Foundries still fettle many iron and aluminium castings by hand. The work is heavy, dusty and hard on wrists and lungs. Our customers want a floor-mounted six-axis industrial robot arm that picks up a casting, carries it to a grinding disc, turns every edge to the disc and puts the casting down again. It comes with a gripper for everyday castings. The same arm must also carry much heavier tools and workpieces.

The arm stands in a closed, fenced cell with stations all round it. It runs two or three shifts a day in abrasive dust. Cells are rearranged, so a works fork truck or a crane must be able to move the arm. The control cabinet stands apart and is not part of this job.

We expect to build 600 a year. It is a middle-priced production machine: cost counts, but a stopped cell costs the customer more. The maker is a medium-sized machine builder with machining, fabrication, painting and assembly. It has the trade's usual outside suppliers for castings, forgings, mouldings, gears, bearings, drives and electrics.

| Need | Target or limit |
|---|---|
| Payload, gripper included | 350 kg, its centre up to 250 mm from the middle of the tool flange's face |
| Reach, swing axis to wrist centre | 2,650 mm |
| Swing | a full turn, no dead sector |
| Speed | three main axes 85°/s; wrist 90°/s; tool flange 150°/s |
| Tool flange | ISO 9409-1-160, six M10 |
| Gripper supplied | castings to 40 kg, about 400 mm wide |
| Space at floor level, connectors included | 1,400 × 1,400 mm |
| Mass with gripper and floor mounting | 2,700 kg at most |
| Fork blades | to 160 × 70 mm |
| Supply | 400 V three-phase drives, 5 bar air |
| Surroundings | abrasive dust, 0 to 45 °C |
| Safety | ISO 10218-1 |

# The design

**What 350 kg does to each joint**

The payload weighs 3,430 N. With the tool face 270 mm from the wrist centre, its centre can lie 0.52 m from the bend axis: 1,780 N m on bend, and on roll with the hand bent square. Off to one side it puts 860 N m on the flange axis.

The large moments come at full stretch. I estimate 318 kg for forearm and wrist, and 296 kg for the lower arm.

- Shoulder: (350 + 318) kg × 9.81 × 1.01 m, plus 1,300 for the lower arm and link, is 7,900 N m.
- Elbow: 3,430 N × (1.27 + 0.52) m, plus about 2,400 for its own weight, is 8,500 N m.

**Keeping weight and moment off the shoulder drive**

| Choice | Taken | Rejected | Why it loses |
|---|---|---|---|
| Elbow drive | motor at the shoulder, with crank and link | motor at the elbow | its reaction passes down the arm, so the shoulder drive carries both moments, over 16,000 N m |
| Wrist motors | behind the elbow | at the wrist | 50 kg moved out there takes the elbow from 8,500 to about 9,250 N m, over its drive's 8,980 |
| Swing stop | lever that tips either way | fixed block | a 60 mm block and 40 mm nose at 345 mm radius cost 17° of turn |
| Floor fixing | 1,200 mm square plate | anchors through the base | anchors 644 instead of 1,100 mm apart pull 1.7 times as hard |

The shoulder stands 950 mm above the base's underside and 385 mm out; at 370 mm the reach would fall 12 mm short. The lower arm is 1,050 mm long. The forearm runs 1,250 mm, on an axis 200 mm above the elbow.

**Drives against loads**

| Axis | Needs, N m | Motor × ratio × efficiency | Reducer rated | Speed |
|---|---|---|---|---|
| Swing | acceleration only | 44 × 180 × 0.85 = 6,730 | 4,900 | 100°/s |
| Shoulder | 7,900 | 44 × 240 × 0.85 = 8,980 | 9,000 | 95°/s |
| Elbow | 8,500 | 8,980 | 9,000 | 95°/s |
| Roll | 1,780 + hand | 15 × 168 × 0.8 = 2,020 | 2,000 | 105°/s |
| Bend | 1,780 + hand | 15 × 171 × 0.8 = 2,050 | 2,000 | 105°/s |
| Flange | 860 | 15 × 96 × 0.8 = 1,150 | 1,000 | 170°/s |

At 95°/s the shoulder motors turn at 3,800 rpm, under their 4,000. Their 70 N m brakes hold 16,800 N m. Bought cycloidal reducers bring their own angular-contact main bearings. The swing unit sees over 20 kN m of tilting moment at rest; its supplier must confirm that rating.

**A link that passes the hub**

Crank and lower arm may move 58° either way from square. There the link's lever shrinks from 400 to 212 mm, so holding 8,500 N m puts 40 kN in the link. The line through its pins then passes 212 mm from the shoulder axis, while the crank's hub is about 195 mm in radius. A straight link would strike it, so the link bows backward by 94 mm.

The lower arm is a cored box. A 25 mm bulkhead under its fork keeps it square when the swing twists it. Harness and core pass through a 160 × 100 mm port.

**Three drives through one forearm**

Three concentric shafts of 50, 35 and 20 mm run to the wrist. Their wheels have 70, 65 and 60 teeth, each smaller than the one before, so any motor and its pinion draw out past the others. Each shaft is located at one end only, because the aluminium forearm grows more than steel. Bearing seats in aluminium are bored about 0.07% under size, to grip at 85 °C.

**Ending the travel**

Six polyurethane pads stop shoulder and elbow. With the full payload 250 mm out, I estimate 1,170 J for the shoulder at 95°/s and 1,600 J for the elbow at 85°/s; single pads take 1,700 J, and the front pair 1,200 J. On the swing, an overrun bends the soft steel lever: 40 × 60²/4 mm³ × 335 MPa = 12.1 kN m, through 34° = 7.2 kJ, against an estimated 7.1 at 90°/s. The lever is then replaced. At 95°/s the elbow would bring 2,000 J, and at 100°/s the swing over 8 kJ, so the arm is sold only with a safety-rated speed limit in its cabinet, which still works when the controller fails and holds all three main axes to 85°/s. The shoulder then brings 940 J and the swing about 6.3 kJ. The motors' rotors, 9 kg and 92 mm across, add 0.3 kJ to the swing, and at 3,400 rpm 0.6 kJ each to shoulder and elbow: 1,540 and 2,200 J. The swing's 6.6 kJ then lie only 8% under the lever's 7.2, too close for an estimated inertia: that has to be worked out, and the lever's section settled by it. While a pad gives way through 7°, the arm's weight can add 8,500 N m × 0.12 = 1,000 J. All six pads are therefore too small: a stop must take about 2,500 J for the shoulder and 3,200 J for the elbow. The pad between lower arm and crank that ends the folding must take more, because both can run into it at once and their speeds add: 350 kg at 4.1 m/s bring 2,900 J, forearm and wrist at 2.6 m/s 1,100 J, the two rotors 1,200 J and the weight up to 1,000 J, about 6,200 J in all. The pads' sizes, their seats and lugs, and the room for them have to be worked out before the patterns of turret, lower arm and crank are ordered; a stop test with the full payload must prove pads and lever.

**Making 600 a year**

This number pays for foundry patterns, but hardly for dies of this size. Castings get 1.2° of draft and 3 mm of stock on machined faces.

| Pieces | Material | Process |
|---|---|---|
| Turret, lower arm, crank, link, wrist body, tilt housing, stop block | ductile iron | sand cast, machined |
| Base, swing table, shoulder flanges, bend cover | cast iron | sand cast, machined |
| Elbow housing, gear cover, forearm, side cover, gripper mount, jaws | aluminium A356 | sand cast, machined |
| Gears | 16MnCr5 | turned, teeth cut, case-hardened, bores ground |
| Pins, long shafts, cross shafts | 42CrMo4 | turned or sawn, ground |
| Caps, sleeves, spacers, trunnions, cartridge, cable tube, seal ring, tool flange | C45 | turned |
| Motor covers, electric boxes | DC01, 2 mm | laser, bent; boxes welded |
| Brackets, cover stand, cable guard | S235 | laser, bent; angle sawn |
| Floor plate; stop lever | S235; S355 | flame-cut, machined |
| Fork pockets; their plates | S235 box; S355 | sawn; laser; welded |
| Gripper and valve plates | 6061-T6 | laser, tapped |
| Gaskets | paper, foam | die-cut |
| Two circuit boards | FR4 | etched, soldered |

Motors, reducers, bearings, seals, pads, plugs, valve and gripper unit are bought.

**Getting cables past six joints**

Power, encoder, air and tool lines rise through a 98 mm bore on the swing axis. The shoulder motors' leads leave by 75 mm ports, wide enough for a finished lead with its plug on. Those for the forearm pass between arm hub and crank, through the lower arm, and out at the elbow. A guard holds them clear of the crank. From forearm to gripper, 2,280 mm of conduit hangs in a free loop that winds round the wrist.

**Building and servicing it**

1. Bolt base to plate; fit swing stop and connector box; anchor.
2. Fit cable tube, swing reducer and centre gear, then turret and swing motor.
3. Join crank and lower arm, hoist them between the cheeks, and push the reducers in from outside.
4. Pin on the elbow housing with its forearm, then the link.
5. Slide in the wrist with its long shafts; fit wheels, gear cover and wrist motors.
6. Add gripper and conduit; wire, cover, grease.

Every motor comes off from outside once its cover is removed, and on the swing motor the cover's stand too. Shoulder and elbow motors take their brakes with them, so only one comes off at a time, with the tool off and the forearm about level and hung from a crane or a fork truck's hook. A round sling for 1,000 kg, supplied with the arm, goes round the forearm just behind its drum and is drawn taut from straight above. For the shoulder it carries 3,120 N of forearm and wrist and 1,290 N of lower arm and link, 4,400 N in all; for the elbow, 2,400 N m / 0.8 m = 3,000 N. Bolted struts would need bosses on three castings. A wrist motor comes off only after the tool, and with the hand hanging straight down. Pinions are pushed on by hand and clamped by an end screw, so no pressing force reaches a motor's bearings.

**Verdict on each target**

| Target | Verdict |
|---|---|
| 350 kg at 250 mm | not shown: the elbow's rated torque passes by only 5% on estimated weights, and roll and bend have 220 N m left for the hand, so these weights have to be worked out from the finished parts; motor heating and the reducers' tilting ratings are open, and all is to be tested |
| Reach 2,650 mm | met: 385 + 1,014 + 1,254 = 2,653 with the arm at 75° and the 58° limit |
| Full turn | met, ±180° |
| Speeds | met for single moves: main axes 85°/s under their limit, though the drives could give 95 to 100, wrist 105 and flange 170°/s; at full load the shoulder and elbow motors then give over twice their 6 kW, so the duty is to be tested |
| Tool flange | met: six M10 on 160 mm |
| Gripper | width met, 360 to 450 mm between pads; grip on 40 kg to be tested |
| Floor space | met: 1,200 mm wide, connectors reach 603 mm from the axis |
| Mass 2,700 kg | met by estimate: budget 2,180 kg, links as drawn nearer 2,370 |
| Fork blades | met: 188 × 88 mm inside; for a crane the base has four M20 eyebolts, their load to be checked |
| 400 V, 5 bar | met: 400 V motors, and a gripper that gives its 3,900 N at 5 bar |
| Dust, 0 to 45 °C | to be tested |
| ISO 10218-1 | missed: stops are fitted on the three main axes, but the pads of shoulder and elbow are too small, and the swing lever isn't yet shown to be strong enough; the rest is to be assessed |
| Middle price | not costed |
| Two or three shifts a day | not shown: the life of reducers, bearings, gears and conduit has to be worked out for the customers' duty |

The model doesn't have the larger pads yet.

Two weak spots stay open. The conduit allows roll and flange only one whole turn between them. The customer has yet to say whether that brings every edge of the castings to the disc; if not, the gripper's lines need a rotary feedthrough. Past 90° of bend, the controller must keep the gripper's conduit clamp out of the wrist's fold, and the angles that it must bar are to be worked out before release.

design.py (build123d, millimetres) builds the pieces and their assembly, and ends with product, the parts list, where each made piece names the folder of its shop programs. Its other words: bodies: what moves as one, the first standing still; joins: how the copies of a body hold; joints: a tree, each at 0 in the pose drawn; flexible: thin and springy; stops: copies that meet at the end of a range; loops: pins that close a linkage; couples: gears, screws, belts and cables; followers: pushed along until they touch; cables: drawn only; order: each copy with the way it comes from, and how far; show: about six seconds of the product at work; stands: false if it is held, hung or bolted down; mounted: what a wall, door or bench holds; hosted: borne by the machine named in part_of; pushed: stays until it is moved on; yearly: how many are made in a year; spec: the ratings, loads, sizes and flows of such a product; turn: leaves its place by turning; drives: what moves each axis; tools: tool points with their payload. Part 1 of 5:

FILE: design.py
"""Six-axis parallel-link industrial robot, 350 kg payload and 2,650 mm reach, on its floor plate, with a gripper."""
import math
from collections import defaultdict
from contextlib import contextmanager
from functools import cache
from typing import NamedTuple

from build123d import *

# Each link has its own frame: x forward, y to the robot's left, z up.
X, Y, Z = Vector(1, 0, 0), Vector(0, 1, 0), Vector(0, 0, 1)

# ---------------------------------------------------------------- axes
SHOULDER_X, SHOULDER_Z = 385, 950
ARM_LENGTH, CRANK_LENGTH, LINK_Y = 1050, 400, 85
FOREARM_Z, FOREARM_LENGTH, HAND_LENGTH = 200, 1250, 270
SWING, LEAN, DIP, BEND = -79, 46.5, 31.5, 55

# ---------------------------------------------------------------- shop standards
DRAFT, STOCK = 1.2, 3
SLOPE = math.tan(math.radians(DRAFT))
SHEET, STRIP = 2, 8
EDGE_BREAK = 0.4  # cut edges that a hand meets are chamfered so much on the mill, or the piece is tumbled or deburred by hand
GASKET, GASKET_GAP = 0.5, 0.44  # as cut, and squeezed
FOAM, FOAM_GAP = 3, 2  # the boxes' gaskets, likewise
PITCH = {3: 0.5, 4: 0.7, 5: 0.8, 6: 1, 8: 1.25, 10: 1.5, 12: 1.75, 16: 2, 20: 2.5}
TAP_DRILL = {3: 2.5, 4: 3.3, 5: 4.2, 6: 5, 8: 6.8, 10: 8.5, 12: 10.2, 16: 14, 20: 17.5}
CLEAR = {3: 3.4, 4: 4.5, 5: 5.5, 6: 6.6, 8: 9, 10: 11, 12: 13.5, 16: 17.5, 20: 22}
HEAD = {3: 5.5, 4: 7, 5: 8.5, 6: 10, 8: 13, 10: 16, 12: 18, 16: 24, 20: 30}
SOCKET = {3: 2.5, 4: 3, 5: 4, 6: 5, 8: 6, 10: 8, 12: 10, 16: 14, 20: 17}
SINK = {6: 11, 8: 15, 10: 18, 12: 20, 16: 26, 20: 33}
KEYS = {20: (6, 6, 3.5), 24: (8, 7, 4), 35: (10, 6, 3.5), 50: (14, 6, 3.5)}  # DIN 6885, low form on 35 and 50: width, height, seat
SNAP_RINGS = {20: (19.2, 1.2, 1.75), 35: (34, 1.5, 2.3), 50: (48.8, 1.5, 2.3), 62: (63.2, 1.5, -2.3)}  # SW on shafts, SB in a bore: groove, thickness, height
PRESS, SNUG, PUSH, SLIP = -0.03, -0.01, 0.02, 0.03  # a bore against what is in it: pressed, lightly pressed, pushed on by hand, a large pilot
SPIGOT, GUIDE = 0.15, 0.3  # the play of a milled spigot: a small one, and a large one that only guides a casting to its place
SEAT_6004, SEAT_6007 = (42 + PRESS / 2) / 2, (62 + PRESS / 2) / 2  # radii
SHIM = 0.5  # picked from 0.2 to 1 at assembly: under each pivot cap, and behind each mitre gear to set its mesh
SLOT_TRAVEL = 1.5  # a dowel's room in its slot, either way
CLINCH_HOLE, GROOVE = 5.4, 2.4
SEAL_LEAD = (2.5, 9)  # the cone that opens a large seal's lip: deep, long
MODULE, MITRE_MODULE, BACKLASH = 2.5, 4, 0.1


def hot_seat(d):
    """The bore in aluminium that still grips a steel ring at 85 C."""
    return round(0.9993 * d, 2)


def level(axis, s=0):
    """The plane square to X, Y or Z at s; its coordinates are (y, z), (x, z) or (x, y). An axis may also slant between X and Z; y then comes first."""
    if axis.X and axis.Z:
        return Plane(axis * s, Y, axis)
    return Plane.YZ.offset(s) if axis.X else Plane.XZ.offset(-s) if axis.Y else Plane.XY.offset(s)


def points(axis, s, pairs):
    return [level(axis, s).from_local_coords(p) for p in pairs]


def polar(r, angle, centre=(0, 0)):
    return centre[0] + r * math.cos(math.radians(angle)), centre[1] + r * math.sin(math.radians(angle))


def ring(d, count, start=0, centre=(0, 0)):
    return [polar(d / 2, start + 360 * k / count, centre) for k in range(count)]


def four(u, v, centre=(0, 0)):
    return [(centre[0] + a * u, centre[1] + b * v) for a, b in ((1, 1), (-1, 1), (-1, -1), (1, -1))]


def oblong(u0, u1, v0, v1, r=0):
    return [(u0, v0, r), (u1, v0, r), (u1, v1, r), (u0, v1, r)]


def lozenge(u0, u1, v0, v1, r=0):
    """An oblong with draft to both sides of a parting at v = 0."""
    a, b = -v0 * SLOPE, v1 * SLOPE
    return [(u0, 0), (u0 + a, v0, r), (u1 - a, v0, r), (u1, 0), (u1 - b, v1, r), (u0 + b, v1, r)]


def both_sides(corners):
    """A half outline and its mirror image across u = 0."""
    return corners + [(-c[0], *c[1:]) for c in reversed(corners) if c[0]]


class Holes(NamedTuple):
    """Holes whose mouths lie at s on a face that looks along out."""
    name: str
    out: Vector
    s: float
    pattern: list
    d: float
    depth: float
    kind: str = "drill"  # drill (through), blind, ream, tap (blind) or tap through
    sink: tuple = ()  # counterbore or spot face over the mouth: diameter, height
    way: float = 0  # the tap drill goes on to this depth, as a passage

    @property
    def mouths(self):
        return points(self.out, self.s, self.pattern)


class Seat(NamedTuple):
    """A machined round face or recess: its floor lies at s, and it is open along out for rise."""
    name: str
    out: Vector
    s: float
    d: float
    rise: float
    cored: float = 0  # the opening that is there before it is cut
    centre: tuple = (0, 0)
    kind: str = "bore"  # face, back (a face that is cut from behind), bore, through, slot or spigot (cored is then the spigot that stays)
    to: tuple = ()  # the second centre of an oval
    lead: float = 0  # the chamfer of a bore's mouth or a spigot's end, which lies 1 under the top of rise


def clearance(name, out, s, pattern, size, depth, sunk=0):
    return Holes(name, out, s, pattern, CLEAR[size], depth, "drill", (SINK[size], sunk) if sunk else ())


def tapped(name, out, s, pattern, size, depth, through=False, sink=()):
    return Holes(name, out, s, pattern, size, depth, "tap through" if through else "tap", sink)


def port(name, out, s, pattern, way, size=8):
    """A passage with a thread at its mouth, for a grease nipple or a plug."""
    return Holes(name, out, s, pattern, size, size + 3, "tap", way=way)


def reamed(name, out, s, pattern, d, depth):
    return Holes(name, out, s, pattern, d, depth, "ream")


def dowel_slot(out, s, pair, d, depth):
    """The first of the pair, a dowel or a pilot, sets the place. The second is a dowel that sets only the angle, in this slot, which points at the first"""
    first, second = (Vector(p) for p in pair)
    a, b = (tuple(second + (second - first).normalized() * SLOT_TRAVEL * side)[:2] for side in (-1, 1))
    return Seat("dowel slot", out, s - depth * sum(out), d, depth, 0, a, "slot", b)


def zero_hole(out, s, centre, depth=8):
    """One of two holes across a joint. A gauge enters both only with that axis at zero, which is how its encoder is set"""
    return reamed("zero hole", out, s, [centre], 8, depth)


def clinch(name, out, s, pattern):
    return Holes(name, out, s, pattern, CLINCH_HOLE, SHEET)


def tooling(out, s, pattern, depth, plugged=False):
    """Through holes for the studs that hold a casting on its fixture, plugged where they would pass a seal by"""
    return port("tooling holes", out, s, pattern, depth, 10) if plugged else Holes("tooling holes", out, s, pattern, 8.5, depth)


def facing(name, out, s, d, cored=0, centre=(0, 0), to=(), rise=STOCK + 1):
    return Seat(name, out, s, d, rise, cored, centre, "face", to)


# ---------------------------------------------------------------- bought drives
class Motor(NamedTuple):
    square: float
    flange: float
    length: float
    cap: float
    pilot: float
    circle: float
    screw: int
    shaft: int
    reach: float
    seal: int
    plug: str

    def bolts(self, centre=(0, 0), turn=0):
        return ring(self.circle, 4, 45 + turn, centre)


LARGE_MOTOR = Motor(174, 18, 250, 38, 114.3, 200, 12, 35, 70, 120, "Large power plug")
WRIST_MOTOR = Motor(130, 14, 200, 42, 110, 145, 8, 24, 50, 115, "Power plug")
SHAFT_SHOULDER, SOCKET_Z, SOCKET_HEIGHT = 8, 62, 16

# ---------------------------------------------------------------- motor covers
SWING_COVER, SWING_COVER_WINDOW = (101, 325, 93), (50, 70, 240)  # back, top, half width; back, bottom, top
STAND_TOP, STAND_BOLTS, STAND_SPACER = 175, four(75, 47, (0, 112)), (13, 22, 50)
SHOULDER_COVER, WRIST_COVER = (291, 93, 119), (-440, 420)  # end, top, half width
BRACKET_SECTION, BRACKET_LENGTH = (30, 60, 5), 110  # unequal angle EN 10056
BRACKET_FOOT, BRACKET_LEG = ([(u, -40), (u, 40)] for u in (18, 45))  # holes, from the angle's heel

# ---------------------------------------------------------------- floor plate, base, connector box
PLATE_SIDE, PLATE_THICK, PLATE_CORNER, ANCHOR_PITCH = 1200, 32, 10, 1100
PLATE_CHAMFER = 1.5  # takes off the flame-cut edge
ANCHORS, SPARE_HOLES = ([(c * u - s * v, s * u + c * v) for c, s in ((1, 0), (0, 1), (-1, 0), (0, -1)) for u, v in side] for side in (
    [(-ANCHOR_PITCH / 2, -ANCHOR_PITCH / 2), (-183, -ANCHOR_PITCH / 2)], [(183, -ANCHOR_PITCH / 2)]))
BASE_X, BASE_Y, BASE_FOOT, BASE_WALL_TOP, BASE_TOP, BASE_BACK = 345, 280, 35, 175, 240, 348
BASE_PLAN = both_sides([(180, -BASE_Y + 2, 20), (BASE_X - 2, -170, 20), (BASE_X - 2, 170, 20), (180, BASE_Y - 2, 20)])
BASE_HOLLOW = both_sides([(170, -256, 30), (321, -156, 30), (321, 156, 30), (170, 256, 30)])
FOOT_BOLTS, EYEBOLTS, PLATE_HOLE = four(322, 209) + four(246, 259), four(298, 252), (-425, 265)
BASE_DOWELS = [(270, 222), (-270, -222)]
SIDE_PADS, SIDE_SCREWS = four(98, 256), [(-22, 192), (22, 192)]
SIDE_FLAT, SIDE_FLAT_Z, SIDE_FLAT_X = 266, 182, 40  # milled on the neck, so that these screws do not bear on the cast skin
BLOCK_X, BLOCK_Z, BLOCK_FOOT, BLOCK_TOP = (279, 386), 180, 206, 243
BLOCK_BOLTS, BLOCK_DOWELS = ring(204, 2, 90, (324, 0)), ring(120, 2, 90, (316, 0))
LEVER_X, LEVER_Z, LEVER_LENGTH, LEVER_WIDTH, LEVER_THICK, LEVER_TILT = 325, 215, 135, 60, 40, 36
LEVER_PIVOT, WAVE_WASHER = (24, 80, 20, 27), (25, 44, 0.5)  # shoulder screw ISO 7379: shoulder and its length, thread and its length
LEVER_PLATE, WAVE_GAP = 45, 0.7  # the lever's plate before both its sides are faced, and the wave washer's fitted height
LEVER_SLOT, LEVER_BOSS = (LEVER_X, LEVER_X + LEVER_THICK + WAVE_GAP), 42
SWING_CASE_BOLTS, TUBE_BOLTS = ring(488, 24, 7.5), ring(130, 4, 45)
TUBE_D, TUBE_BORE, TUBE_Z, TUBE_TOP = 110, 98, 182, 412
BOX_Y, BOX_Z0, BOX_Z1, BOX_BACK = 170, 6, 176, 511
BOX_MIDDLE, PANEL_X, AIR_INLET = (BOX_Z0 + BOX_Z1) / 2, BOX_BACK + FOAM_GAP, (22, 62)
BOX_BOLTS, PANEL_BOLTS = four(136, 50, (0, BOX_MIDDLE)), four(158, 62, (0, BOX_MIDDLE)) + ring(136, 2, 90, (AIR_INLET[0], BOX_MIDDLE))
EARTH_AT, HARNESS_SEAL_AT, HARNESS_SEAL_D = (-90, 145), (0, 68), 84  # on the box's front wall: y, z
BASE_CEILING, BASE_ARCH = 153, 125


class Clip(NamedTuple):
    """A rubber-lined clip for the harness: its bore, the height of its middle over the wall, and its place along the wall."""
    bore: float
    height: float
    x: float


BASE_CLIP, ARM_CLIP, TAIL_CLIP = Clip(74, 98, 150), Clip(42, 38, 520), Clip(42, 38, -180)
BASE_SEATS = [
    facing("underside", -Z, 0, 740, 0, (-110, 0), (110, 0)),
    facing("reducer face", Z, BASE_TOP, 560, 430),
    Seat("reducer pilot", Z, 203, 456 + SLIP, 38, 444, lead=1),
    Seat("tube seat", Z, TUBE_Z, 146, 8, 90),
    facing("stop pad", Z, BLOCK_Z, 76, 0, (316, -130), (316, 130)),
    *(facing("side flat", Z, SIDE_FLAT_Z, 22, 0, *((x, (SIDE_FLAT + 11) * side) for x in (-SIDE_FLAT_X, SIDE_FLAT_X)), BASE_TOP - SIDE_FLAT_Z + 1) for side in (1, -1)),
    *(Seat("eyebolt seat", Z, BASE_FOOT - 2, 44, STOCK, 0, centre) for centre in EYEBOLTS),
    dowel_slot(-Z, 0, BASE_DOWELS, 16, 22)]
BASE_HOLES = [
    clearance("foot bolts", Z, BASE_FOOT - 2, FOOT_BOLTS, 20, BASE_FOOT - 2, 3),
    tapped("reducer bolts", Z, BASE_TOP, SWING_CASE_BOLTS, 12, 22),
    tapped("tube screws", Z, TUBE_Z, TUBE_BOLTS, 6, 14),
    tapped("box screws", X, BASE_BACK, BOX_BOLTS, 6, 13),
    tooling(Z, TUBE_Z + 4, ring(340, 4, 45), 34, plugged=True),
    port("grease outlet", -X, -266.5, [(0, 199)], 48),
    tapped("earth screw", X, BASE_BACK, [EARTH_AT], 8, 15),
    tapped("harness clip", -Z, BASE_CEILING, [(BASE_CLIP.x, 0)], 8, 15),
    tapped("stop block bolts", Z, BLOCK_Z, BLOCK_BOLTS, 20, 34),
    tapped("eyebolts", Z, BASE_FOOT - 2, EYEBOLTS, 20, BASE_FOOT - 2, True),
    *(tapped("side screws", Y * side, SIDE_FLAT * side, SIDE_SCREWS, 10, 23) for side in (1, -1)),
    reamed("dowel", -Z, 0, BASE_DOWELS[:1], 16, 22),
    zero_hole(-Y, -266, (0, 222), 12),
    reamed("stop block dowels", Z, BLOCK_Z, BLOCK_DOWELS, 20, 26)]
BLOCK_SEATS = [facing("foot", -Z, BLOCK_Z, 120, 0, *((sum(BLOCK_X) / 2, y) for y in (-125, 125)), 2 * STOCK), facing("head seat", X, BLOCK_X[1], 44, 0, (0, LEVER_Z)),
               *(facing("lever slot", Z, LEVER_Z - LEVER_BOSS / 2 - 2, 22, 0, (x, -LEVER_BOSS / 2), (x, LEVER_BOSS / 2), LEVER_BOSS + 4) for x in (LEVER_SLOT[0] + 11, LEVER_SLOT[1] - 11)),
               dowel_slot(-Z, BLOCK_Z, BLOCK_DOWELS, 20, 26)]
BLOCK_HOLES = [clearance("bolts", Z, BLOCK_FOOT, BLOCK_BOLTS, 20, BLOCK_FOOT - BLOCK_Z, 4),
               Holes("pivot", X, BLOCK_X[1] - LEVER_PIVOT[1], [(0, LEVER_Z)], TAP_DRILL[LEVER_PIVOT[2]], LEVER_PIVOT[3], sink=LEVER_PIVOT[:2]),
               tapped("pivot thread", -X, BLOCK_X[0], [(0, LEVER_Z)], *LEVER_PIVOT[2:], True),
               reamed("dowel", -Z, BLOCK_Z, BLOCK_DOWELS[:1], 20, 26)]
POWER_INLET, SHOULDER_INLET, SIGNAL_INLET, BATTERY_AT = ((y, BOX_MIDDLE) for y in (-70, -20, -120, 92))  # on the panel: y, z
SWITCH_AT, LAMP_AT = (425, 0), (490, 0)  # on the box's top
# The switch's sensing face: height, diameter, gap. The lever covers all of it at the half turn, half of it 1.5 degrees on, and none from 3 degrees on
SWITCH_EYE = (LEVER_Z + 62, 8, 1.5)
BOARD_SIZE, BOARD_HOLES, BOARD_THICK, STANDOFF = (100, 70), four(45, 30), 1.6, (4.2, 12)
BATTERY_BOARD_AT = (88, BOX_MIDDLE)  # on the box's front wall: y, z

# ---------------------------------------------------------------- swing table and turret
TABLE_R, TABLE_Z, TABLE_TOP, CARRIER_TOP = 322, 315, 355, 335
FOOT_R, FOOT_TOP, FOOT_PILOT, TURRET_R, TURRET_WALL = 305, 405, 500, 266, 28
SWING_TEETH, SWING_MOTOR_ANGLE, SWING_MOTOR_Z = (26, 92), 201, 420
SWING_MOTOR_R = MODULE * sum(SWING_TEETH) / 2
SWING_MOTOR_AT = polar(SWING_MOTOR_R, SWING_MOTOR_ANGLE)
FOOT_CIRCLE = 566
TURRET_BOLTS = [p for p in ring(FOOT_CIRCLE, 20, 9) if not 225 < abs(p[1]) < 270]
FOOT_TOOLING = [polar(FOOT_CIRCLE / 2, angle) for angle in (90, 117, 243, 270)]
FOOT_DOWELS = ring(FOOT_CIRCLE, 2)
DOG_X, DOG_Z, DOG_R, DOG_FLANK = (TABLE_R + 6, 390), 335, 20, 20  # its nose's centre and radius, and the slope of its flanks
SWING_CARRIER_BOLTS = ring(360, 20, SWING_MOTOR_ANGLE)[2:-1]
CENTRE_GEAR_Z, CENTRE_GEAR_WIDTH, CENTRE_GEAR_PILOT, CENTRE_GEAR_BOLTS = 343, 28, 196, ring(168, 6)
TABLE_SEATS = [
    Seat("carrier pilot", -Z, CARRIER_TOP, 420 + SLIP, 21, 240, lead=1),
    Seat("seal seat", -Z, 394, 130, 15, 112, lead=1),
    facing("motor face", Z, SWING_MOTOR_Z, 260, 80, SWING_MOTOR_AT),
    Seat("turret seat", Z, TABLE_TOP, 640, 16, FOOT_PILOT - GUIDE, kind="spigot"),
    Seat("motor pilot", Z, SWING_MOTOR_Z - 8, LARGE_MOTOR.pilot, 9, 94, SWING_MOTOR_AT)]
TABLE_HOLES = [
    clearance("turret bolts", -Z, TABLE_Z + 17, TURRET_BOLTS, 16, 27, 18),
    clearance("carrier bolts", Z, 363, SWING_CARRIER_BOLTS, 16, 32, 4),
    tapped("motor bolts", Z, SWING_MOTOR_Z, LARGE_MOTOR.bolts(SWING_MOTOR_AT, SWING_MOTOR_ANGLE), 12, 28),
    tapped("grease ports", Z, 398, ring(200, 2, SWING_MOTOR_ANGLE + 90), 8, 19, True, (18, 4))]
CHEEK_R, CHEEK_IN, CHEEK_OUT, CHEEK_BORE = 258, 195, 297, 424
DUST_SEAL = (420, 460, 20)  # pressed into each cheek, lip toward the hub; it runs on the reducer's case
CHEEK_FLOAT = 1  # the left bore is so much wider: its flange is bolted down where the crank's bearing has centred it
SHOULDER = (SHOULDER_X, SHOULDER_Z)
TURRET_SIDE = [(-290, 385), (320, 385, 40), (535, 560, 80), (659, 790, 20), (615, 960), (385, 1100), (205, 1120), (120, 995, 150), (0, 920, 120),
               (-98, 835, 50), (-112, 625, 30), (-172, 608, 22), (-186, 478, 25), (-290, 472)]
TURRET_ROOM = [(-300, FOOT_TOP), (311, FOOT_TOP, 20), (518, 573, 60), (620, 762), (700, 762), (700, 1300), (-300, 1300)]
# A keel under the nose backs the dog and the crank's pad, and leaves room for the crank's eye to run on into the wall
TURRET_KEEL = [(335, 412), (390, 402, 10), (553, 543, 80), (627, 683, 30), (627, 750), (520, 565)]
EYE_ROOM = [(355, 443), (477, 504, 66), (519, 580), (435, 600)]
CHEEK_CIRCLE = 456
CHEEK_BOLTS, CRANK_ZERO, ARM_ZERO = ring(CHEEK_CIRCLE, 12, 15), polar(272, 195), polar(272, 201)
FORK_BOLTS = [(130, 447), (210, 447), (290, 447)]
CABLE_PORT, CABLE_PORT_D, GROMMET_RIM = (-8, 686), 75, 82  # a finished lead goes through with its M40 elbow plug on
EYE_PLUGS = [(-60, 787), (-60, 748)]
# A large pad takes 1,700 J in 31 mm, and the links are free to go those 7 degrees further.
PAD_SIZE, LARGE_PAD, PAD_PLATE, PAD_PITCH = (100, 50, 40), (120, 60, 70), 8, 60
LEAN_STOP, RISE_STOP, FOLD_STOP = 76, 90.5, 58.5  # where the pads are met: by axis 2, by axis 3, and by the two against each other


class Stop(NamedTuple):
    """A pad that ends a link's travel about the shoulder, in the frame of the link that carries it."""
    face: tuple  # its middle: x, z from the shoulder
    angle: float  # the way that it looks, from x toward z
    y: float
    met: float  # the other link's angle against this one when it touches
    upright: bool = False  # its length lies square to y
    size: tuple = LARGE_PAD

    def drawn(self, corners, turn=0, centre=(0, 0)):
        """Corners (along the face, out of it) as (x, z), in a frame that is turned by turn."""
        place = Pos(*centre) * Rot(0, 0, turn) * Pos(*self.face) * Rot(0, 0, self.angle)
        return [(*tuple((place * Pos(v, u)).position)[:2], *r) for u, v, *r in corners]

    def struck(self, corners):
        return self.drawn(corners, self.met)

    def seat(self, centre=(0, 0)):
        ((x, z),), (u, w) = self.drawn([(0, -self.size[2])], 0, centre), polar(1, self.angle)
        return Plane((x, self.y, z), (-w, 0, u) if self.upright else Y, (u, 0, w))

    def holes(self, centre=(0, 0)):
        seat = self.seat(centre)
        mouths = [level(seat.z_dir).to_local_coords(seat.from_local_coords(p)) for p in ring(PAD_PITCH, 2)]
        return tapped("pad screws", seat.z_dir, mouths[0].Z, [(p.X, p.Y) for p in mouths], 8, 14)


FRONT_STOPS = [Stop((228, -130), 180 - LEAN_STOP, y, LEAN_STOP, size=PAD_SIZE) for y in (-112, -10)]
REAR_STOP, UP_STOP = Stop(polar(264, 288), 198, -114, -LEAN_STOP), Stop((82, -314), 165, LINK_Y, -RISE_STOP)
STRETCH_STOP, TUCK_STOP = Stop(polar(264, 48), -42, 114, -FOLD_STOP), Stop((-89, 277), 225, 156, FOLD_STOP, True)
TURRET_STOPS, ARM_STOPS = [*FRONT_STOPS, REAR_STOP, UP_STOP], [STRETCH_STOP, TUCK_STOP]
GUARD_THICK, GUARD_Y, GUARD_Z, GUARD_BOLTS = 10, -21.5, 400, [(92, 4.5), (120, 4.5)]
GUARD_CLAMP = (34, GUARD_Y - GUARD_THICK / 2, 625)
TABLE_HOLES += [tapped("guard screws", Z, GUARD_Z, GUARD_BOLTS, 8, 14), tooling(Z, 365, ring(460, 4, SWING_MOTOR_ANGLE + 45), 50),
                reamed("dowels", Z, TABLE_TOP, FOOT_DOWELS, 16, 20), zero_hole(Y, TABLE_R, (0, 330), 12)]
TURRET_SEATS = [
    facing("foot face", -Z, TABLE_TOP, 630, 490),
    Seat("foot pilot", -Z, TABLE_TOP + 15, FOOT_PILOT, 16, FOOT_PILOT - 8),
    *(seat for side in (1, -1) for seat in (
        facing("cheek face", Y * side, CHEEK_OUT * side, 520, CHEEK_BORE - 10, SHOULDER),
        Seat("flange pilot", Y * side, (CHEEK_OUT - 24) * side, CHEEK_BORE + CHEEK_FLOAT * (side > 0), 25, CHEEK_BORE - 8, SHOULDER, "through"),
        Seat("inner face", -Y * side, CHEEK_IN * side, 484, 8, CHEEK_BORE, SHOULDER, "back"),
        Seat("dust seal seat", -Y * side, (CHEEK_IN + DUST_SEAL[2]) * side, DUST_SEAL[1], DUST_SEAL[2] + 1, CHEEK_BORE, SHOULDER, "back"),
        facing("fork pad", Y * side, CHEEK_OUT * side, 64, 0, FORK_BOLTS[0], FORK_BOLTS[-1]))),
    dowel_slot(-Z, TABLE_TOP, FOOT_DOWELS, 16, 22)]
TURRET_HOLES = [
    tapped("foot bolts", -Z, TABLE_TOP, TURRET_BOLTS, 16, FOOT_TOP - TABLE_TOP + 2, True),
    reamed("dowel", -Z, TABLE_TOP, FOOT_DOWELS[:1], 16, 22),
    *(holes for side in (1, -1) for holes in (
        tapped("flange bolts", Y * side, CHEEK_OUT * side, [(SHOULDER_X + u, SHOULDER_Z + v) for u, v in CHEEK_BOLTS], 16, 32),
        tapped("fork bolts", Y * side, CHEEK_OUT * side, FORK_BOLTS, 16, 30),
        tapped("lifting eyes", Y * side, 254 * side, EYE_PLUGS, 16, 30, True, (26, 12)),
        Holes("cable port", Y * side, 261 * side, [CABLE_PORT], CABLE_PORT_D, 30, sink=(GROMMET_RIM + 2, 7)))),
    tooling(-Z, TABLE_TOP + 8, FOOT_TOOLING, 42),
    *(tooling(Y * side, TURRET_R * side, [(40, 525), (210, 525), (380, 525), (50, 880), (110, 760), (515, 620)], TURRET_WALL + 8) for side in (1, -1)),
    *(zero_hole(Y * side, TURRET_R * side, (SHOULDER_X + u, SHOULDER_Z + v), TURRET_WALL + 2) for side, (u, v) in ((1, CRANK_ZERO), (-1, ARM_ZERO))),
    *(stop.holes(SHOULDER) for stop in TURRET_STOPS)]
FORK_X, FORK_Z, FORK_SECTION, FORK_WALL, FORK_PLATE = (5, 540), 525, (200, 100), 6, 20

# ---------------------------------------------------------------- shoulder flanges, lower arm, crank, link
FLANGE_R, FLANGE_RIM, FLANGE_FACE, CARRIER_FACE = 247, 322, 335, 291  # measured out from the robot's middle
CARRIER_BOLTS, HUB_BOLTS = ring(276, 20, 90), ring(398, 24, 7.5)
COVER_BOLTS = [(side * (SHOULDER_COVER[2] - 1 - u), v) for side in (1, -1) for u, v in BRACKET_FOOT]
FLANGE_SEATS = [
    facing("spigot end", -Z, 285, 444, 314),
    Seat("cheek spigot", -Z, CHEEK_OUT, 504, 13, CHEEK_BORE - GUIDE, kind="spigot", lead=1),
    Seat("carrier pilot", -Z, CARRIER_FACE, 338 + SLIP, 7, 100, lead=1),
    facing("grease room", -Z, CARRIER_FACE + 3, 232, 100),
    facing("motor face", Z, FLANGE_FACE, 340, 90),
    Seat("motor pilot", Z, CARRIER_FACE - 1, LARGE_MOTOR.pilot, 46, 104, kind="through")]
FLANGE_HOLES = [
    clearance("cheek bolts", Z, FLANGE_RIM - 12, CHEEK_BOLTS, 16, 17, 13),
    clearance("carrier bolts", Z, FLANGE_FACE, CARRIER_BOLTS, 16, 48),
    tapped("motor bolts", Z, FLANGE_FACE, LARGE_MOTOR.bolts(), 12, 26),
    tapped("bracket screws", Z, FLANGE_FACE, COVER_BOLTS, 6, 14),
    tapped("limit cam holes", Z, FLANGE_RIM, ring(CHEEK_CIRCLE, 12, 5) + ring(CHEEK_CIRCLE, 12, 25), 8, 12),
    port("grease inlet", Z, FLANGE_FACE, [(45, -102)], 44),
    tooling(Z, FLANGE_RIM, ring(390, 4), 31, plugged=True)]
HUB_R, HUB_FACE, HUB_PILOT, HUB_END = 225, 175, 376, 50
HARNESS_GAP = -22  # from here to the crank the harness passes close by the axis
# lower arm rows: height, back, front, right, left, corner radius
ARM_NOSE = [(262, -5, 150, -140, 145, 30), (274, -32, 174, -164, 176, 32), (305, -48, 188, -176, 192, 34)]
ARM_ROWS = [ARM_NOSE[-1], (490, -50, 202, -183, 197, 34), (675, -52, 194, -191, 200, 34), (860, -58, 142, -198, 201, 30), (ARM_LENGTH, -66, 76, -200, 200, 26)]
ARM_SHANK = [(90, -125, 180, -169, 46, 24), (240, -62, 182, -170, 46, 24), (420, -30, 184, -168, 46, 24)]
ARM_ROOM = [(296, -20, 166, -154, 170, 22), (490, -22, 185, -166, 180, 22), (675, -22, 177, -172, 180, 22), (850, -22, 126, -112, 112, 22)]
ARM_THROAT = [(115, -60, 150, -116, 24, 16), (330, -14, 158, -146, 26, 16)]
ARM_FORK, ARM_BACK, ARM_WINDOW, HARNESS_Y = 830, -38, (-100, -4, 320, 470), -52
# A bulkhead closes the box under the fork, and keeps it square when the swing twists the arm. Harness and core pass its port, whose edges are rounded
ARM_BULKHEAD, ARM_PORT_X, ARM_PORT, ARM_PORT_EDGE = 25, 55, (160, 100), 8
ARM_CHANNEL = [(-122, 300, 30), (28, 300, 30), (118, 700, 60), (124, 900), (-128, 900)]
# link rows: height, back, front, half width
LINK_ROWS = [(0, -48, 48, 31), (130, -95, 16, 32), (260, -138, -17, 35), (390, -153, -34, 37), (520, -133, -26, 37), (650, -110, -10, 36), (780, -87, 7, 35),
             (915, -64, 24, 33), (ARM_LENGTH, -42, 42, 31)]


class Pivot(NamedTuple):
    """Two tapered roller bearings in an eye, carried by stepped pins that are pressed into the fork."""
    pin: float
    sleeve: float  # the pin's head, and the sleeve on a through pin's far end
    race: float
    width: float
    eye: float  # half widths: the eye, then the fork inside and outside
    gap: float
    fork: float
    r: float
    cap: float
    cap_thick: float
    seal: float  # the width of the lip seal outside each bearing


ELBOW_PIVOT = Pivot(70, 85, 110, 25, 128, 135, 205, 85, 160, 14, 12)
LINK_PIVOT = Pivot(50, 60, 80, 20, 36, 40, 69, 58, 110, 8, 8)
ELBOW_CAP_BOLTS, TAIL = ring(128, 6), (-CRANK_LENGTH, 0)
PIN_PRESS, CUP_SHOULDER = 0.05, 73  # head and sleeve are so much larger than the fork's bore; the 32010's abutment, which clears its cage


def eye_seats(p, centre, bore):
    return [seat for side in (1, -1) for seat in (
        facing("eye face", Y * side, p.eye * side, 2 * p.r + 10, 0, centre),
        Seat("bearing seat", Y * side, (p.eye - p.seal - p.width) * side, bore, p.seal + p.width + 1, p.race - 20, centre, lead=1))]


def fork_seats(p, centre, y=0):
    return [seat for side in (1, -1) for seat in (
        facing("cap face", Y * side, y + p.fork * side, 2 * p.r + 10, 0, centre),
        Seat("sleeve bore", Y * side, y + (p.gap - 1) * side, p.sleeve, p.fork - p.gap + 2, p.sleeve - 10, centre, "through", lead=1))]


def hub_seats(side):
    """The pilot's chamfer is the triangular groove of a 2 mm O-ring."""
    return [facing("reducer face", Y * side, HUB_FACE * side, 456, 330), Seat("reducer pilot", Y * side, (HUB_FACE - 17) * side, HUB_PILOT + SLIP, 18, HUB_PILOT - 12, lead=2.7)]


def hub_outlet(side):
    return port("grease outlet", -Z, 1.8 - HUB_R, [(0, 153 * side)], 44)


ARM_SEATS = [*hub_seats(-1), Seat("crank bearing seat", Y, 19, 180 + PRESS, 32, 156, lead=1), *fork_seats(ELBOW_PIVOT, (0, ARM_LENGTH))]
ARM_HOLES = [tapped("reducer bolts", -Y, -HUB_FACE, HUB_BOLTS, 12, 24),
             *(tapped("cap screws", Y * side, ELBOW_PIVOT.fork * side, [(u, v + ARM_LENGTH) for u, v in ELBOW_CAP_BOLTS], 8, 18) for side in (1, -1)),
             hub_outlet(-1), tapped("harness clip", -X, ARM_BACK, [(HARNESS_Y, ARM_CLIP.x)], 8, ARM_ROOM[1][1] - ARM_BACK + 2, True),
             *(tooling(out, s, [(15, 240)], 50) for out, s in ((-Y, -172), (Y, 48))), *(tooling(Y * side, 202 * side, [(40, 900)], 68) for side in (1, -1)),
             *(tapped("side screws", Y * side, 197 * side, [(0, ARM_LENGTH - 98)], 10, 23, sink=(18, 6)) for side in (1, -1)),
             zero_hole(-Y, 1 - HUB_FACE, ARM_ZERO, 16), *(stop.holes() for stop in ARM_STOPS),
             tapped("back screws", -X, ARM_BACK, [(55, 790), (8, 318)], 10, 24, True)]
CRANK_SIDE = [(-400, 54), (-300, 56), (-120, 110), (-120, -170), (-262, -92, 80), (-400, -54)]
LINK_SLOT = [(-480, -140), (-290, -140), (-285, 26, 20), (-110, 164, 600), (30, 228), (30, 260), (-480, 260)]
CRANK_ROOM = [(-255, -64, 12), (-100, -120), (-100, 85), (-255, 15, 12)]
CRANK_SEATS = [*hub_seats(1), facing("stub end", -Y, 21, 150), Seat("bearing stub", -Y, 48, 170, 28, 120, kind="spigot"), *fork_seats(LINK_PIVOT, TAIL, LINK_Y)]
CRANK_HOLES = [tapped("reducer bolts", Y, HUB_FACE, HUB_BOLTS, 12, 24), hub_outlet(1), *(tooling(out, s, [(-312, 25), (-312, -35)], 26) for out, s in ((-Y, 20), (Y, 150))),
               zero_hole(Y, 150, CRANK_ZERO, 16)]
LINK_SEATS = [seat for z in (0, ARM_LENGTH) for seat in (*eye_seats(LINK_PIVOT, (0, z), LINK_PIVOT.race + PRESS), Seat("cage room", Y, -10, CUP_SHOULDER, 19, 60, (0, z), "through"))]
LINK_HOLES = [port("grease inlets", -X, -LINK_PIVOT.r, [(0, 0), (0, ARM_LENGTH)], 30), tooling(Y, 38, [(-45, 150), (-24, 890)], 76)]

# ---------------------------------------------------------------- elbow housing and forearm
AXIS_4 = (0, FOREARM_Z)
GEAR_FLOOR, GEAR_FACE, MOTOR_FACE, NOSE_FACE, HOUSING_SIDE = -55, -140, -180, 5, 216
ELBOW_BOSS, TAIL_SIDE, TAIL_LEFT, TAIL_WEB = 78, -14, 124, (84, 108)
# The tail takes all of axis 3's moment. Both its flanges run unbroken to the pivot's boss; the upper one widens, and sweeps up into the gear room's wall.
# Holding 7,600 N m, its root bears 38 MPa and the gear floor under 50.
TAIL_OUTLINE = [(-335, 55, 10), (-130, 74), (0, 60), (0, -70), (-230, -44, 200), (-335, -52, 10)]
TAIL_ROOT = [(-138, 110), (-138, 30, 8), (-80, 28, 23), (-78, -20, 20), (-40, -60), (-4, 0), (-4, 110)]
TAIL_FLARE = [(-290, 0), (-215, TAIL_SIDE + 1, 60), (-160, -112, 15), (-92, -112), (-92, 200), (-160, 200, 15), (-205, 149, 40), (-290, 140)]  # x, y
TAIL_HAUNCH = [(-120, 95), (-120, 40), (152, 40, 30), (184, 95)]  # y, z
TAIL_SWEEP = [(-330, 58), (GEAR_FACE, 60, 30), (GEAR_FACE, 96), (-330, 96)]
TAIL_POCKET = [(-312, 26, 12), (-82, 26, 23), (-82, -22, 23), (-236, -22, 30)]
ROOT_CORE = (-74, 66), 36  # evens the wall where the root is least strained: centre, diameter
TAIL_SLOT = [(-480, 80), (-332, 80), (-332, 12, 15), (-188, -80), (-480, -80)]
TAIL_CHEEK, TAIL_RECESS = [(-400, 53), (-100, 74), (-100, 38, 10), (-165, 4, 40), (-205, -38, 30), (-400, -54)], [(-300, 34, 5), (-170, 34, 12), (-170, -18, 8)]
HOUSING_BACK = both_sides([(0, 86), (211, 91, 14), (211, 292, 25), (84, 412, 25), (0, 414)])
PINION_TEETH, WHEEL_WIDTH = 38, 20


class Wheel(NamedTuple):
    """Shrunk on at 150 C, between two snap rings: the fit alone carries three times the drive's peak, and a key backs it. A puller hooks into its three holes.
    Each is smaller than the one before it, so that any pinion draws out past the others."""
    teeth: int
    front: float
    hub: float
    lead: float  # the hub's length before the teeth
    length: float
    key: int
    fit: float = PRESS

    @property
    def back(self):
        return self.front - self.length

    @property
    def keyseat(self):
        return self.front - self.length / 2, self.key

    @property
    def holes(self):
        return [Holes("puller holes", Z, self.lead + WHEEL_WIDTH, ring(104, 3, 60), 18, WHEEL_WIDTH)]


WHEELS = {4: Wheel(70, GEAR_FLOOR + 8, 65, 16, 32, 28), 5: Wheel(65, -100, 42, 4, 24, 22), 6: Wheel(60, -131, 26, 1, 23, 20, -0.02)}
WRIST_MOTORS = {axis: polar(MODULE * (PINION_TEETH + WHEELS[axis].teeth) / 2, angle, AXIS_4) for axis, angle in ((4, 90), (5, 0), (6, 180))}
GEAR_ROOM = both_sides([(35, 102, 20), (72, 128, 60), (165, 128, 20), (194, 165, 20), (194, 230, 20), (137, 300, 30), (105, 327, 20), (59, 327, 5), (59, 365, 20),
                        (28, 394, 20)])
# Only wheel 4 and its pinion need the full depth. Round their well the floor stays thick, and carries the tail's pull to the forearm
GEAR_STEP, GEAR_WELL = -96, [(AXIS_4, 97), (WRIST_MOTORS[4], 58)]
TOP_WELL = (0, 297), (90, 297), 58  # evens the wall beside pinion 4: middle, centre of an end, width
COVER_POCKETS = [*GEAR_WELL, *(((side * u, v), r) for side in (1, -1) for u, v, r in ((130, FOREARM_Z, 63), (92, 283, 44), (150, 152, 23), (92, 356, 20)))]
# concentric shafts: diameter, bore, back end, front end
SHAFTS = {4: (50, 38, WHEELS[4].back - 4, 955), 5: (35, 23, WHEELS[5].back - 4, FOREARM_LENGTH - 61), 6: (20, 0, WHEELS[6].back - 18, FOREARM_LENGTH - 25.5)}
SHAFT_LEAD = (0.5, 1.5)  # deep, long
SHAFT_SEALS = {4: (35, 42, 4), 5: (20, 26, 4)}  # a seal in each tube's back end runs on the next shaft
# Each shaft is located at one end only, 4 at the back, 5 and 6 in the wrist; at the back these two run in roller bearings, which let the forearm grow.
# their snap rings: the face that each holds, and the side of it that the ring lies on
SHAFT_RINGS = {4: [(WHEELS[4].back, -1), (WHEELS[4].front + 16, 1)], 5: [(WHEELS[5].back, -1), (WHEELS[5].front + 14, 1), (FOREARM_LENGTH - 113, -1)],
               6: [(WHEELS[6].back - 14, -1), (WHEELS[6].front, 1), (FOREARM_LENGTH - 58, -1)]}
PINION_NOSES = {4: GEAR_FLOOR + 5, 5: GEAR_STEP + 8}  # these pinions mesh beyond their motors' shafts, and run in a bearing in the gear floor
# A bush in a reamed seat near each end of shaft 5 holds shaft 6 straight beside its bearings, which lifts its whirling speed to twice its top speed
STEADY_BUSH, STEADY_DEPTH = (20.06, 24, 20), 140
GEAR_COVER_BOLTS = [(side * u, v) for side in (1, -1) for u, v in ((80, 108), (190, 112), (192, 275), (130, 335), (76, 386))]
FOREARM_BOLTS, ROLL_CASE_BOLTS, ROLL_CARRIER_BOLTS = ring(214, 20, 9, AXIS_4), ring(260, 16, 11.25), ring(160, 12, 15)
FOREARM_DOWEL, FOREARM_FLANGE = [polar(76, 90, AXIS_4)], 28
VALVE_PLATE_BOLTS, BRACKET_BOLTS, HOOD_BOLTS = four(22, 15, (-92, 255)), [(-114, 118), (-70, 118)], [(-160, 208), (-160, 262)]
HOUSING_SEATS = [
    *(facing("cover face", -X, GEAR_FACE, 100, 0, (-half, z), (half, z), 9) for half, z in ((200, 132), (200, 226), (200, 300), (150, 366))),
    Seat("gear floor", -X, GEAR_FLOOR, 124, 4, 66, AXIS_4),
    Seat("shaft bearing seat", -X, GEAR_FLOOR + 24, hot_seat(80), 25, 68, AXIS_4, lead=0.5),
    *(seat for axis, nose in PINION_NOSES.items() for seat in (
        Seat("pinion bearing seat", -X, nose, hot_seat(52), 9, 0, WRIST_MOTORS[axis], lead=0.5), facing("relief", -X, nose + 2, 48, 0, WRIST_MOTORS[axis], rise=3))),
    facing("forearm face", X, NOSE_FACE, 244, 60, AXIS_4),
    Seat("forearm pilot", X, NOSE_FACE - 9, 120, 10, 68, AXIS_4, lead=1),
    *(facing("side pad", Y * side, HOUSING_SIDE * side, 110, 0, (-92, 120), (-92, 265)) for side in (1, -1)),
    *eye_seats(ELBOW_PIVOT, (0, 0), hot_seat(ELBOW_PIVOT.race)), *fork_seats(LINK_PIVOT, TAIL, LINK_Y)]
GEAR_COVER_DOWELS = [(140, 112), (-140, 112)]
HOUSING_HOLES = [
    tapped("forearm bolts", X, NOSE_FACE, FOREARM_BOLTS, 12, 33),
    tapped("cover screws", -X, GEAR_FACE, GEAR_COVER_BOLTS, 10, 24),
    reamed("dowels", -X, GEAR_FACE, GEAR_COVER_DOWELS, 10, 15),
    tapped("bracket screws", -Y, -HOUSING_SIDE, VALVE_PLATE_BOLTS + BRACKET_BOLTS, 10, 18),
    tapped("equipment screws", Y, HOUSING_SIDE, BRACKET_BOLTS + VALVE_PLATE_BOLTS[:2], 10, 23),
    port("grease inlet", Y, HOUSING_SIDE, [(-116, FOREARM_Z)], 27),
    port("grease outlet", -Y, -HOUSING_SIDE, [(-116, 212)], 27),
    port("pivot grease inlet", X, ELBOW_BOSS, [(0, 0)], 31),
    tapped("harness clip", -Y, TAIL_SIDE, [(TAIL_CLIP.x, -34)], 8, 15),
    tooling(Y, TAIL_LEFT, [(-110, 10), (-145, -8)], TAIL_LEFT - TAIL_WEB[0] + 1), tooling(Y, 151, [(-250, 4)], 152 - TAIL_WEB[0]),
    tapped("bearing screws", -X, GEAR_FLOOR, ring(91, 3, 90, AXIS_4), 5, 12),
    reamed("forearm dowel", X, NOSE_FACE, FOREARM_DOWEL, 10, 15)]
DRUM_FACE, ROLL_FACE = 945, 1000
FOREARM_SKIN = [(0, NOSE_FACE - 11), (63, NOSE_FACE - 11), (63, NOSE_FACE - STOCK), (120, NOSE_FACE - STOCK), (120, 35, 2), (92, 37, 6), (94, 98, 5), (89, 106, 10),
                (83, 470, 2000), (88, 795, 8), (96, 802, 5), (97, 824, 10), (140, 893, 25), (141, DRUM_FACE + STOCK), (0, DRUM_FACE + STOCK)]
FOREARM_ROOM = [(48, -10), (48, 40, 10), (76, 110, 40), (70, 470), (75, 815, 40), (114, 895, 20), (114, DRUM_FACE + STOCK + 1)]
WASHER_FACE = oblong(91, 130, NOSE_FACE + FOREARM_FLANGE, NOSE_FACE + FOREARM_FLANGE + 14, 3)  # turned on the flange's front
FOREARM_CLAMP, FOREARM_PAD, CLAMP_PITCH, CLAMP_FOOT, CLAMP_HEIGHT, CONDUIT_D = (545, -150, 332), -100, 70, 9, 45, 48
ANGLE_BOLTS = ring(70, 2, 0, (FOREARM_CLAMP[0], FOREARM_Z))
FOREARM_SEATS = [
    facing("spigot end", -X, NOSE_FACE - 8, 150, 0, AXIS_4),
    Seat("elbow spigot", -X, NOSE_FACE, 250, 9, 120 - SPIGOT, AXIS_4, "spigot"),
    facing("reducer face", X, DRUM_FACE, 330, 200, AXIS_4),
    Seat("reducer pilot", X, DRUM_FACE - 14, 236 + SLIP, 15, 226, AXIS_4),
    facing("angle pad", -Y, FOREARM_PAD, 66, 0, *ANGLE_BOLTS)]
FOREARM_HOLES = [
    clearance("elbow bolts", -X, NOSE_FACE, FOREARM_BOLTS, 12, FOREARM_FLANGE),
    tapped("reducer bolts", X, DRUM_FACE, [(u, v + FOREARM_Z) for u, v in ROLL_CASE_BOLTS], 10, 24),
    tapped("angle screws", -Y, FOREARM_PAD, ANGLE_BOLTS, 8, 18),
    reamed("dowel", -X, NOSE_FACE, FOREARM_DOWEL, 10, 16),
    zero_hole(Z, FOREARM_Z + 141, (920, 0), 10)]
VALVE_PLATE = [(-130, 225, 8), (-52, 225, 8), (-25, 305, 20), (168, 305, 25), (182, 470, 20), (182, 618, 8), (-180, 618, 8), (-180, 455, 20), (-130, 335, 20)]
VALVE_BOX = (-152, 154, 460, 612, 130)  # back, front, bottom, top, depth
VALVE_BOX_BOLTS = four(169, 55, (1, 536))
CONDUIT_IN, CONDUIT_OUT = (-150, 568), (-150, 505)  # y, z on the box's back and front walls
TOOL_BOARD_AT, VALVE_AT = (62, 565), (-30, 495)
ELBOW_CLAMP = (-475, -253, 150)
SWIVEL_RIB = 2.5  # its width, in the clamp on the gripper

# ---------------------------------------------------------------- wrist, about the wrist centre
WRIST_BACK, WRIST_RIGHT, WRIST_LEFT = ROLL_FACE - FOREARM_LENGTH, -88, 66
SIDE_TEETH, LARGE_MITRE, SMALL_MITRE = 52, 22, 16
MITRE_FACE, MITRE_BORES = {LARGE_MITRE: 15, SMALL_MITRE: 13}, {LARGE_MITRE: (35, 58, 85 - SHIM), SMALL_MITRE: (20, 20, 46 - SHIM)}  # bores: shaft, from, to
SECOND_SHAFT = (MODULE * SIDE_TEETH, 0)
BEND_CARRIER_BOLTS, BEND_CASE_BOLTS, TRUNNION_BOLTS = ring(134, 12, 15), ring(226, 16, 11.25), ring(86, 6, 30)
TURN_CASE_BOLTS, TURN_CARRIER_BOLTS, TURN_DOWEL = ring(190, 12, 15), ring(122, 12, 15), [(61, 0)]
CARTRIDGE_R, CARTRIDGE_THICK, CARTRIDGE_BOLTS, CARTRIDGE_SEAL = 68, 8, ring(118, 6), (35, 55, 8)
TOOL_BOLTS, TOOL_DOWEL = ring(160, 6, 30), [(80, 0)]  # ISO 9409-1-160-6-M10
RING_IN, RING_OUT, SIDE_IN, SIDE_FACE, SIDE_TOP, HAND_FACE = -92, -150, 70, 104, 160, 210
SIDE_PLAN = oblong(-78, 208, -78, 78, 30)

SIDE_BOLTS = four(124, 59, (65, 0)) + [(65, 62), (65, -62)]
WRIST_SEATS = [
    facing("roll face", -X, WRIST_BACK, 230, 80),
    Seat("seal land", -X, WRIST_BACK + 20, 244, 21, 200, kind="spigot", lead=1),
    Seat("cartridge seat", -X, WRIST_BACK + 44, 96, 45, 88, kind="through", lead=2.7),  # its chamfer is the triangular groove of a 2 mm O-ring
    facing("bend face", -Y, WRIST_RIGHT, 210, 80),
    Seat("carrier pilot", -Y, WRIST_RIGHT + 24, 98, 25, 90, kind="through"),
    facing("trunnion face", Y, WRIST_LEFT, 140),
    Seat("trunnion seat", Y, 46, 72, 21, 64, kind="through")]
WRIST_HOLES = [
    tapped("roll bolts", -X, WRIST_BACK, ROLL_CARRIER_BOLTS, 12, 19),
    tapped("bend bolts", -Y, WRIST_RIGHT, BEND_CARRIER_BOLTS, 12, 19),
    tapped("trunnion screws", Y, WRIST_LEFT, TRUNNION_BOLTS, 6, 10),
    tapped("grease outlet", -Z, -63, [(0, 0)], 8, 13, True),
    zero_hole(Z, 71, (-196, 0)), zero_hole(Z, 62.5, (0, 58)),
    tapped("cartridge screws", -X, WRIST_BACK, CARTRIDGE_BOLTS, 6, 14)]
HAND_SEATS = [
    facing("bend reducer face", -Y, RING_OUT, 310, 180),
    Seat("bend reducer pilot", -Y, RING_IN + 1, 200, 60, 192, kind="through", lead=1),
    facing("side face", Y, SIDE_FACE, 220, 0, (-10, 0), (140, 0)),
    Seat("bearing seat", Y, 88, 125 + PRESS, 17, 102, lead=1),
    Seat("seal seat", Y, 76, 120, 13, 102),
    Seat("trunnion recess", Y, WRIST_LEFT, 102, 39, 64, SECOND_SHAFT),
    Seat("trunnion seat", Y, 42, 72, 25, 64, SECOND_SHAFT, "through"),
    facing("turn reducer face", X, HAND_FACE, 280, 150),
    Seat("turn reducer pilot", X, 186, 168 + SLIP, 25, 70, lead=0.5)]
HAND_HOLES = [
    tapped("bend reducer bolts", -Y, RING_OUT, BEND_CASE_BOLTS, 10, 22),
    tapped("cover screws", Y, SIDE_FACE, SIDE_BOLTS, 6, 14),
    tapped("trunnion screws", Y, WRIST_LEFT, [(u + SECOND_SHAFT[0], v) for u, v in TRUNNION_BOLTS], 6, 10),
    tapped("turn reducer bolts", X, HAND_FACE, TURN_CASE_BOLTS, 8, 18),
    tooling(-Y, SIDE_IN, [(65, 42), (65, -42)], 38, plugged=True),
    *(tapped("grease port", Z * side, 45 * side, [(SECOND_SHAFT[0], -26)], 8, 9, True) for side in (1, -1)),
    tooling(Y, RING_IN, [(0, 113), (0, -113), (-113, 0)], 62),
    zero_hole(Z, 78, (0, 80)), zero_hole(Z, 106, (196, 0))]
SIDE_COVER_SEATS = [facing("joint face", -Y, SIDE_FACE + GASKET_GAP, 220, 0, (-10, 0), (140, 0))]
SIDE_COVER_HOLES = [clearance("screws", Y, SIDE_FACE + 44, SIDE_BOLTS, 6, 48, 13), tapped("grease ports", Y, SIDE_TOP, [(-35, 0), (165, 0)], 8, 12, True)]
BEND_COVER_HOLES = [clearance("reducer bolts", Z, 10, BEND_CASE_BOLTS, 10, 10), tapped("grease port", Z, 34, [(0, 0)], 8, 9, True)]
SEAL_RING_HOLES = [clearance("reducer bolts", Z, 7, ROLL_CASE_BOLTS, 10, 7, 12), tooling(Z, 18, ring(260, 4), 18)]
TRUNNION_HOLES = [clearance("screws", Z, SIDE_FACE, TRUNNION_BOLTS, 6, SIDE_FACE - WRIST_LEFT)]
TOOL_THICK = 20
TOOL_FLANGE_SEATS = [dowel_slot(-Z, 0, [(0, 0), *TURN_DOWEL], 8, 11)]
TOOL_FLANGE_HOLES = [
    clearance("carrier bolts", Z, TOOL_THICK - 9, TURN_CARRIER_BOLTS, 8, TOOL_THICK - 9, 9),
    tapped("tool bolts", Z, TOOL_THICK, TOOL_BOLTS, 10, TOOL_THICK, True),
    reamed("dowel", Z, TOOL_THICK, TOOL_DOWEL, 10, 10),
    zero_hole(-X, -100, (0, TOOL_THICK / 2))]

# ---------------------------------------------------------------- gripper: z out of the tool flange
MOUNT_SIZE, MOUNT_HEIGHT, GRIPPER_PLATE, GRIPPER_THICK = (250, 370), 140, (270, 420), 15
GRIPPER_BODY, SLIDE_Y, SLIDE_HEIGHT, JAW_STROKE = (170, 390, 135), 130, 14, 45
MOUNT_BOLTS, GRIPPER_BOLTS, JAW_BOLTS = four(113, 99) + four(113, 33), four(60, 110), four(22, 25)
MOUNT_DOWELS, GRIPPER_DOWELS, JAW_DOWELS = ring(226, 2), ring(220, 2, 90), ring(44, 2)
MOUNT_CONE = (132, 37)  # radius at the tool flange, and slope: at full bend it clears the forearm's drum at any turn
MOUNT_SEATS = [
    facing("rim", Z, MOUNT_HEIGHT, 310, 180, (0, -60), (0, 60)),
    facing("spigot end", -Z, -6, 130),
    Seat("flange spigot", -Z, 0, 220, 7, 100 - SPIGOT, kind="spigot")]
MOUNT_HOLES = [
    clearance("tool bolts", Z, 22, TOOL_BOLTS, 10, 26, 4),
    tapped("plate screws", Z, MOUNT_HEIGHT, MOUNT_BOLTS, 8, 20),
    reamed("dowel", -Z, 0, TOOL_DOWEL, 10, 12),
    reamed("plate dowels", Z, MOUNT_HEIGHT, MOUNT_DOWELS, 8, 10)]
STAY_BOLTS, STAY_HEIGHT = [(-32, GRIPPER_THICK / 2), (32, GRIPPER_THICK / 2)], 25  # short, so that stay and clamp clear the forearm likewise
GRIPPER_PLATE_HOLES = [tapped("stay screws", -Y, -GRIPPER_PLATE[1] / 2, STAY_BOLTS, 6, 14), clearance("mount screws", Z, GRIPPER_THICK, MOUNT_BOLTS, 8, GRIPPER_THICK),
                       reamed("dowels", Z, GRIPPER_THICK, [MOUNT_DOWELS[0], GRIPPER_DOWELS[0]], 8, GRIPPER_THICK + 3)]
GRIPPER_PLATE_SEATS = [dowel_slot(Z, GRIPPER_THICK, pair, 8, GRIPPER_THICK + 0.5) for pair in (MOUNT_DOWELS, GRIPPER_DOWELS)]
JAW_SIDE = [(-48, -STOCK), (48, -STOCK), (53, 2), (120, 2, 8), (135, -35, 6), (165, -35, 6), (175, 20, 30), (165, 140, 8), (107, 140), (107, 93), (112, 88),
            (112, 72, 8), (-48, 28)]  # y, z
JAW_WIDTH, JAW_PADS = 80, [(-20, 116), (20, 116)]
JAW_SEATS = [facing("slide face", -Z, 0, 140), facing("pad face", -Y, 110, 52, 0, (-42, 116), (42, 116)), facing("heel", -Y, -45, 40, 0, (-42, 13), (42, 13)),
             dowel_slot(-Z, 0, JAW_DOWELS, 8, 11)]
JAW_HOLES = [clearance("slide bolts", Z, 20, JAW_BOLTS, 10, 20, 36), tapped("pad studs", -Y, 110, JAW_PADS, 8, 16), reamed("dowel", -Z, 0, JAW_DOWELS[:1], 8, 11)]


# ================================================================ features
def outline(corners, plane=Plane.XY):
    """A sketch through corners (u, v) or (u, v, radius)."""
    with BuildSketch(plane) as sketch:
        Polygon(*[c[:2] for c in corners], align=None)
        for u, v, r in (c for c in corners if len(c) > 2 and c[2]):
            fillet(sketch.vertices().sort_by_distance((u, v, 0))[0], r)
    return sketch.sketch


def discs(centres, d, plane):
    with BuildSketch(plane) as sketch:
        with Locations(*centres):
            Circle(d / 2)
    return sketch.sketch


def prism(corners, axis, s0, s1, mode=Mode.ADD, taper=0):
    extrude(outline(corners, level(axis, s0)), abs(s1 - s0), dir=axis * math.copysign(1, s1 - s0), taper=taper, mode=mode)


def rods(centres, d, axis, s0, s1, mode=Mode.ADD):
    extrude(discs(centres, d, level(axis, min(s0, s1))), abs(s1 - s0), dir=axis, mode=mode)


def turned(profile, axis=Z, centre=(0, 0), mode=Mode.ADD):
    """Revolves corners (radius, distance along axis)."""
    plane = level(axis)
    origin = plane.from_local_coords(centre)
    revolve(outline(profile, Plane(origin, plane.x_dir, plane.x_dir.cross(axis))), Axis(origin, axis), mode=mode)


def tube(bore, d, z0, z1, edge=0):
    """The profile of a ring or rod, with its outer edges chamfered."""
    r = d / 2
    outer = [(r - edge, z0), (r, z0 + edge), (r, z1 - edge), (r - edge, z1)] if edge else [(r, z0), (r, z1)]
    return [(bore / 2, z0), *outer, (bore / 2, z1)]


def lofted(rows, mode=Mode.ADD, ruled=False):
    loft([outline(lozenge(*row[1:]), level(Z, row[0])) for row in rows], ruled=ruled, mode=mode)


def bend_radius(t):
    return t if t < 6 else 1.25 * t


def folded(line, t):
    """The corners of a strip of thickness t that is bent along a centre line."""
    ways = [(Vector(b) - Vector(a)).normalized() for a, b in zip(line, line[1:])]
    sides = {1: [], -1: []}
    for p, a, b in zip(line, ways[:1] + ways, ways + ways[-1:]):
        across, turn = Z.cross(a + b) / (1 + a.dot(b)), a.cross(b).Z
        for side, corners in sides.items():
            q = Vector(p) + across * (side * t / 2)
            corners.append((q.X, q.Y, 0 if abs(turn) < 1e-6 else bend_radius(t) + t * (turn * side < 0)))
    return sides[1] + sides[-1][::-1]


def end_edges(builder, axis, which=-1):
    return builder.faces().filter_by(Axis((0, 0, 0), axis)).sort_by(Axis((0, 0, 0), axis))[which].outer_wire().edges()


def drill_depth(h):
    """How deep the drill's full diameter goes."""
    return h.way or h.depth + (3 * PITCH[h.d] if h.kind == "tap" else 0.5 if h.kind == "ream" else 0)


def drill_size(h):
    return TAP_DRILL[h.d] if h.kind.startswith("tap") else h.d - 0.2 if h.kind == "ream" else h.d


def machined(seats=(), holes=()):
    """Cuts seats and holes into the part that is being built."""
    for seat in seats:
        with BuildSketch(level(seat.out, seat.s)) as sketch:
            a, b = Vector(seat.centre), Vector(seat.to or seat.centre)
            if seat.to:
                SlotCenterPoint((a + b) / 2, b, seat.d)
            else:
                with Locations(a):
                    Circle(seat.d / 2)
                    if seat.kind == "spigot":
                        Circle(seat.cored / 2, mode=Mode.SUBTRACT)
        extrude(sketch.sketch, seat.rise, dir=seat.out, mode=Mode.SUBTRACT)
        if seat.lead:
            (r, into), mouth = (seat.cored / 2, -1) if seat.kind == "spigot" else (seat.d / 2, 1), seat.s * sum(seat.out) + seat.rise - 1
            turned([(r - into, mouth - seat.lead - 1), (r + into * (seat.lead + 0.5), mouth + 0.5), (r - into, mouth + 0.5)], seat.out, seat.centre, Mode.SUBTRACT)
    for h in holes:
        plane = level(h.out, h.s)
        if h.sink:
            extrude(discs(h.pattern, h.sink[0], plane), h.sink[1], dir=h.out, mode=Mode.SUBTRACT)
        extrude(discs(h.pattern, h.d, plane), h.depth, dir=-h.out, mode=Mode.SUBTRACT)
        if h.kind == "blind":
            floor = h.s * sum(h.out) - h.depth
            turned([(0, floor), (h.d / 2, floor), (0, floor - 0.3 * h.d)], h.out, h.pattern[0], Mode.SUBTRACT)
        if drill_depth(h) > h.depth:
            extrude(discs(h.pattern, drill_size(h), plane), drill_depth(h), dir=-h.out, mode=Mode.SUBTRACT)


def half_tooth(teeth, module, r):
    """Half the angle, in degrees, that a 20 degree involute tooth spans at radius r."""
    pitch, pressure = module * teeth / 2, math.radians(20)
    at_r = math.acos(min(1, pitch * math.cos(pressure) / r))
    return math.degrees((math.pi * module / 2 - BACKLASH) / (2 * pitch) + math.tan(pressure) - pressure - math.tan(at_r) + at_r)
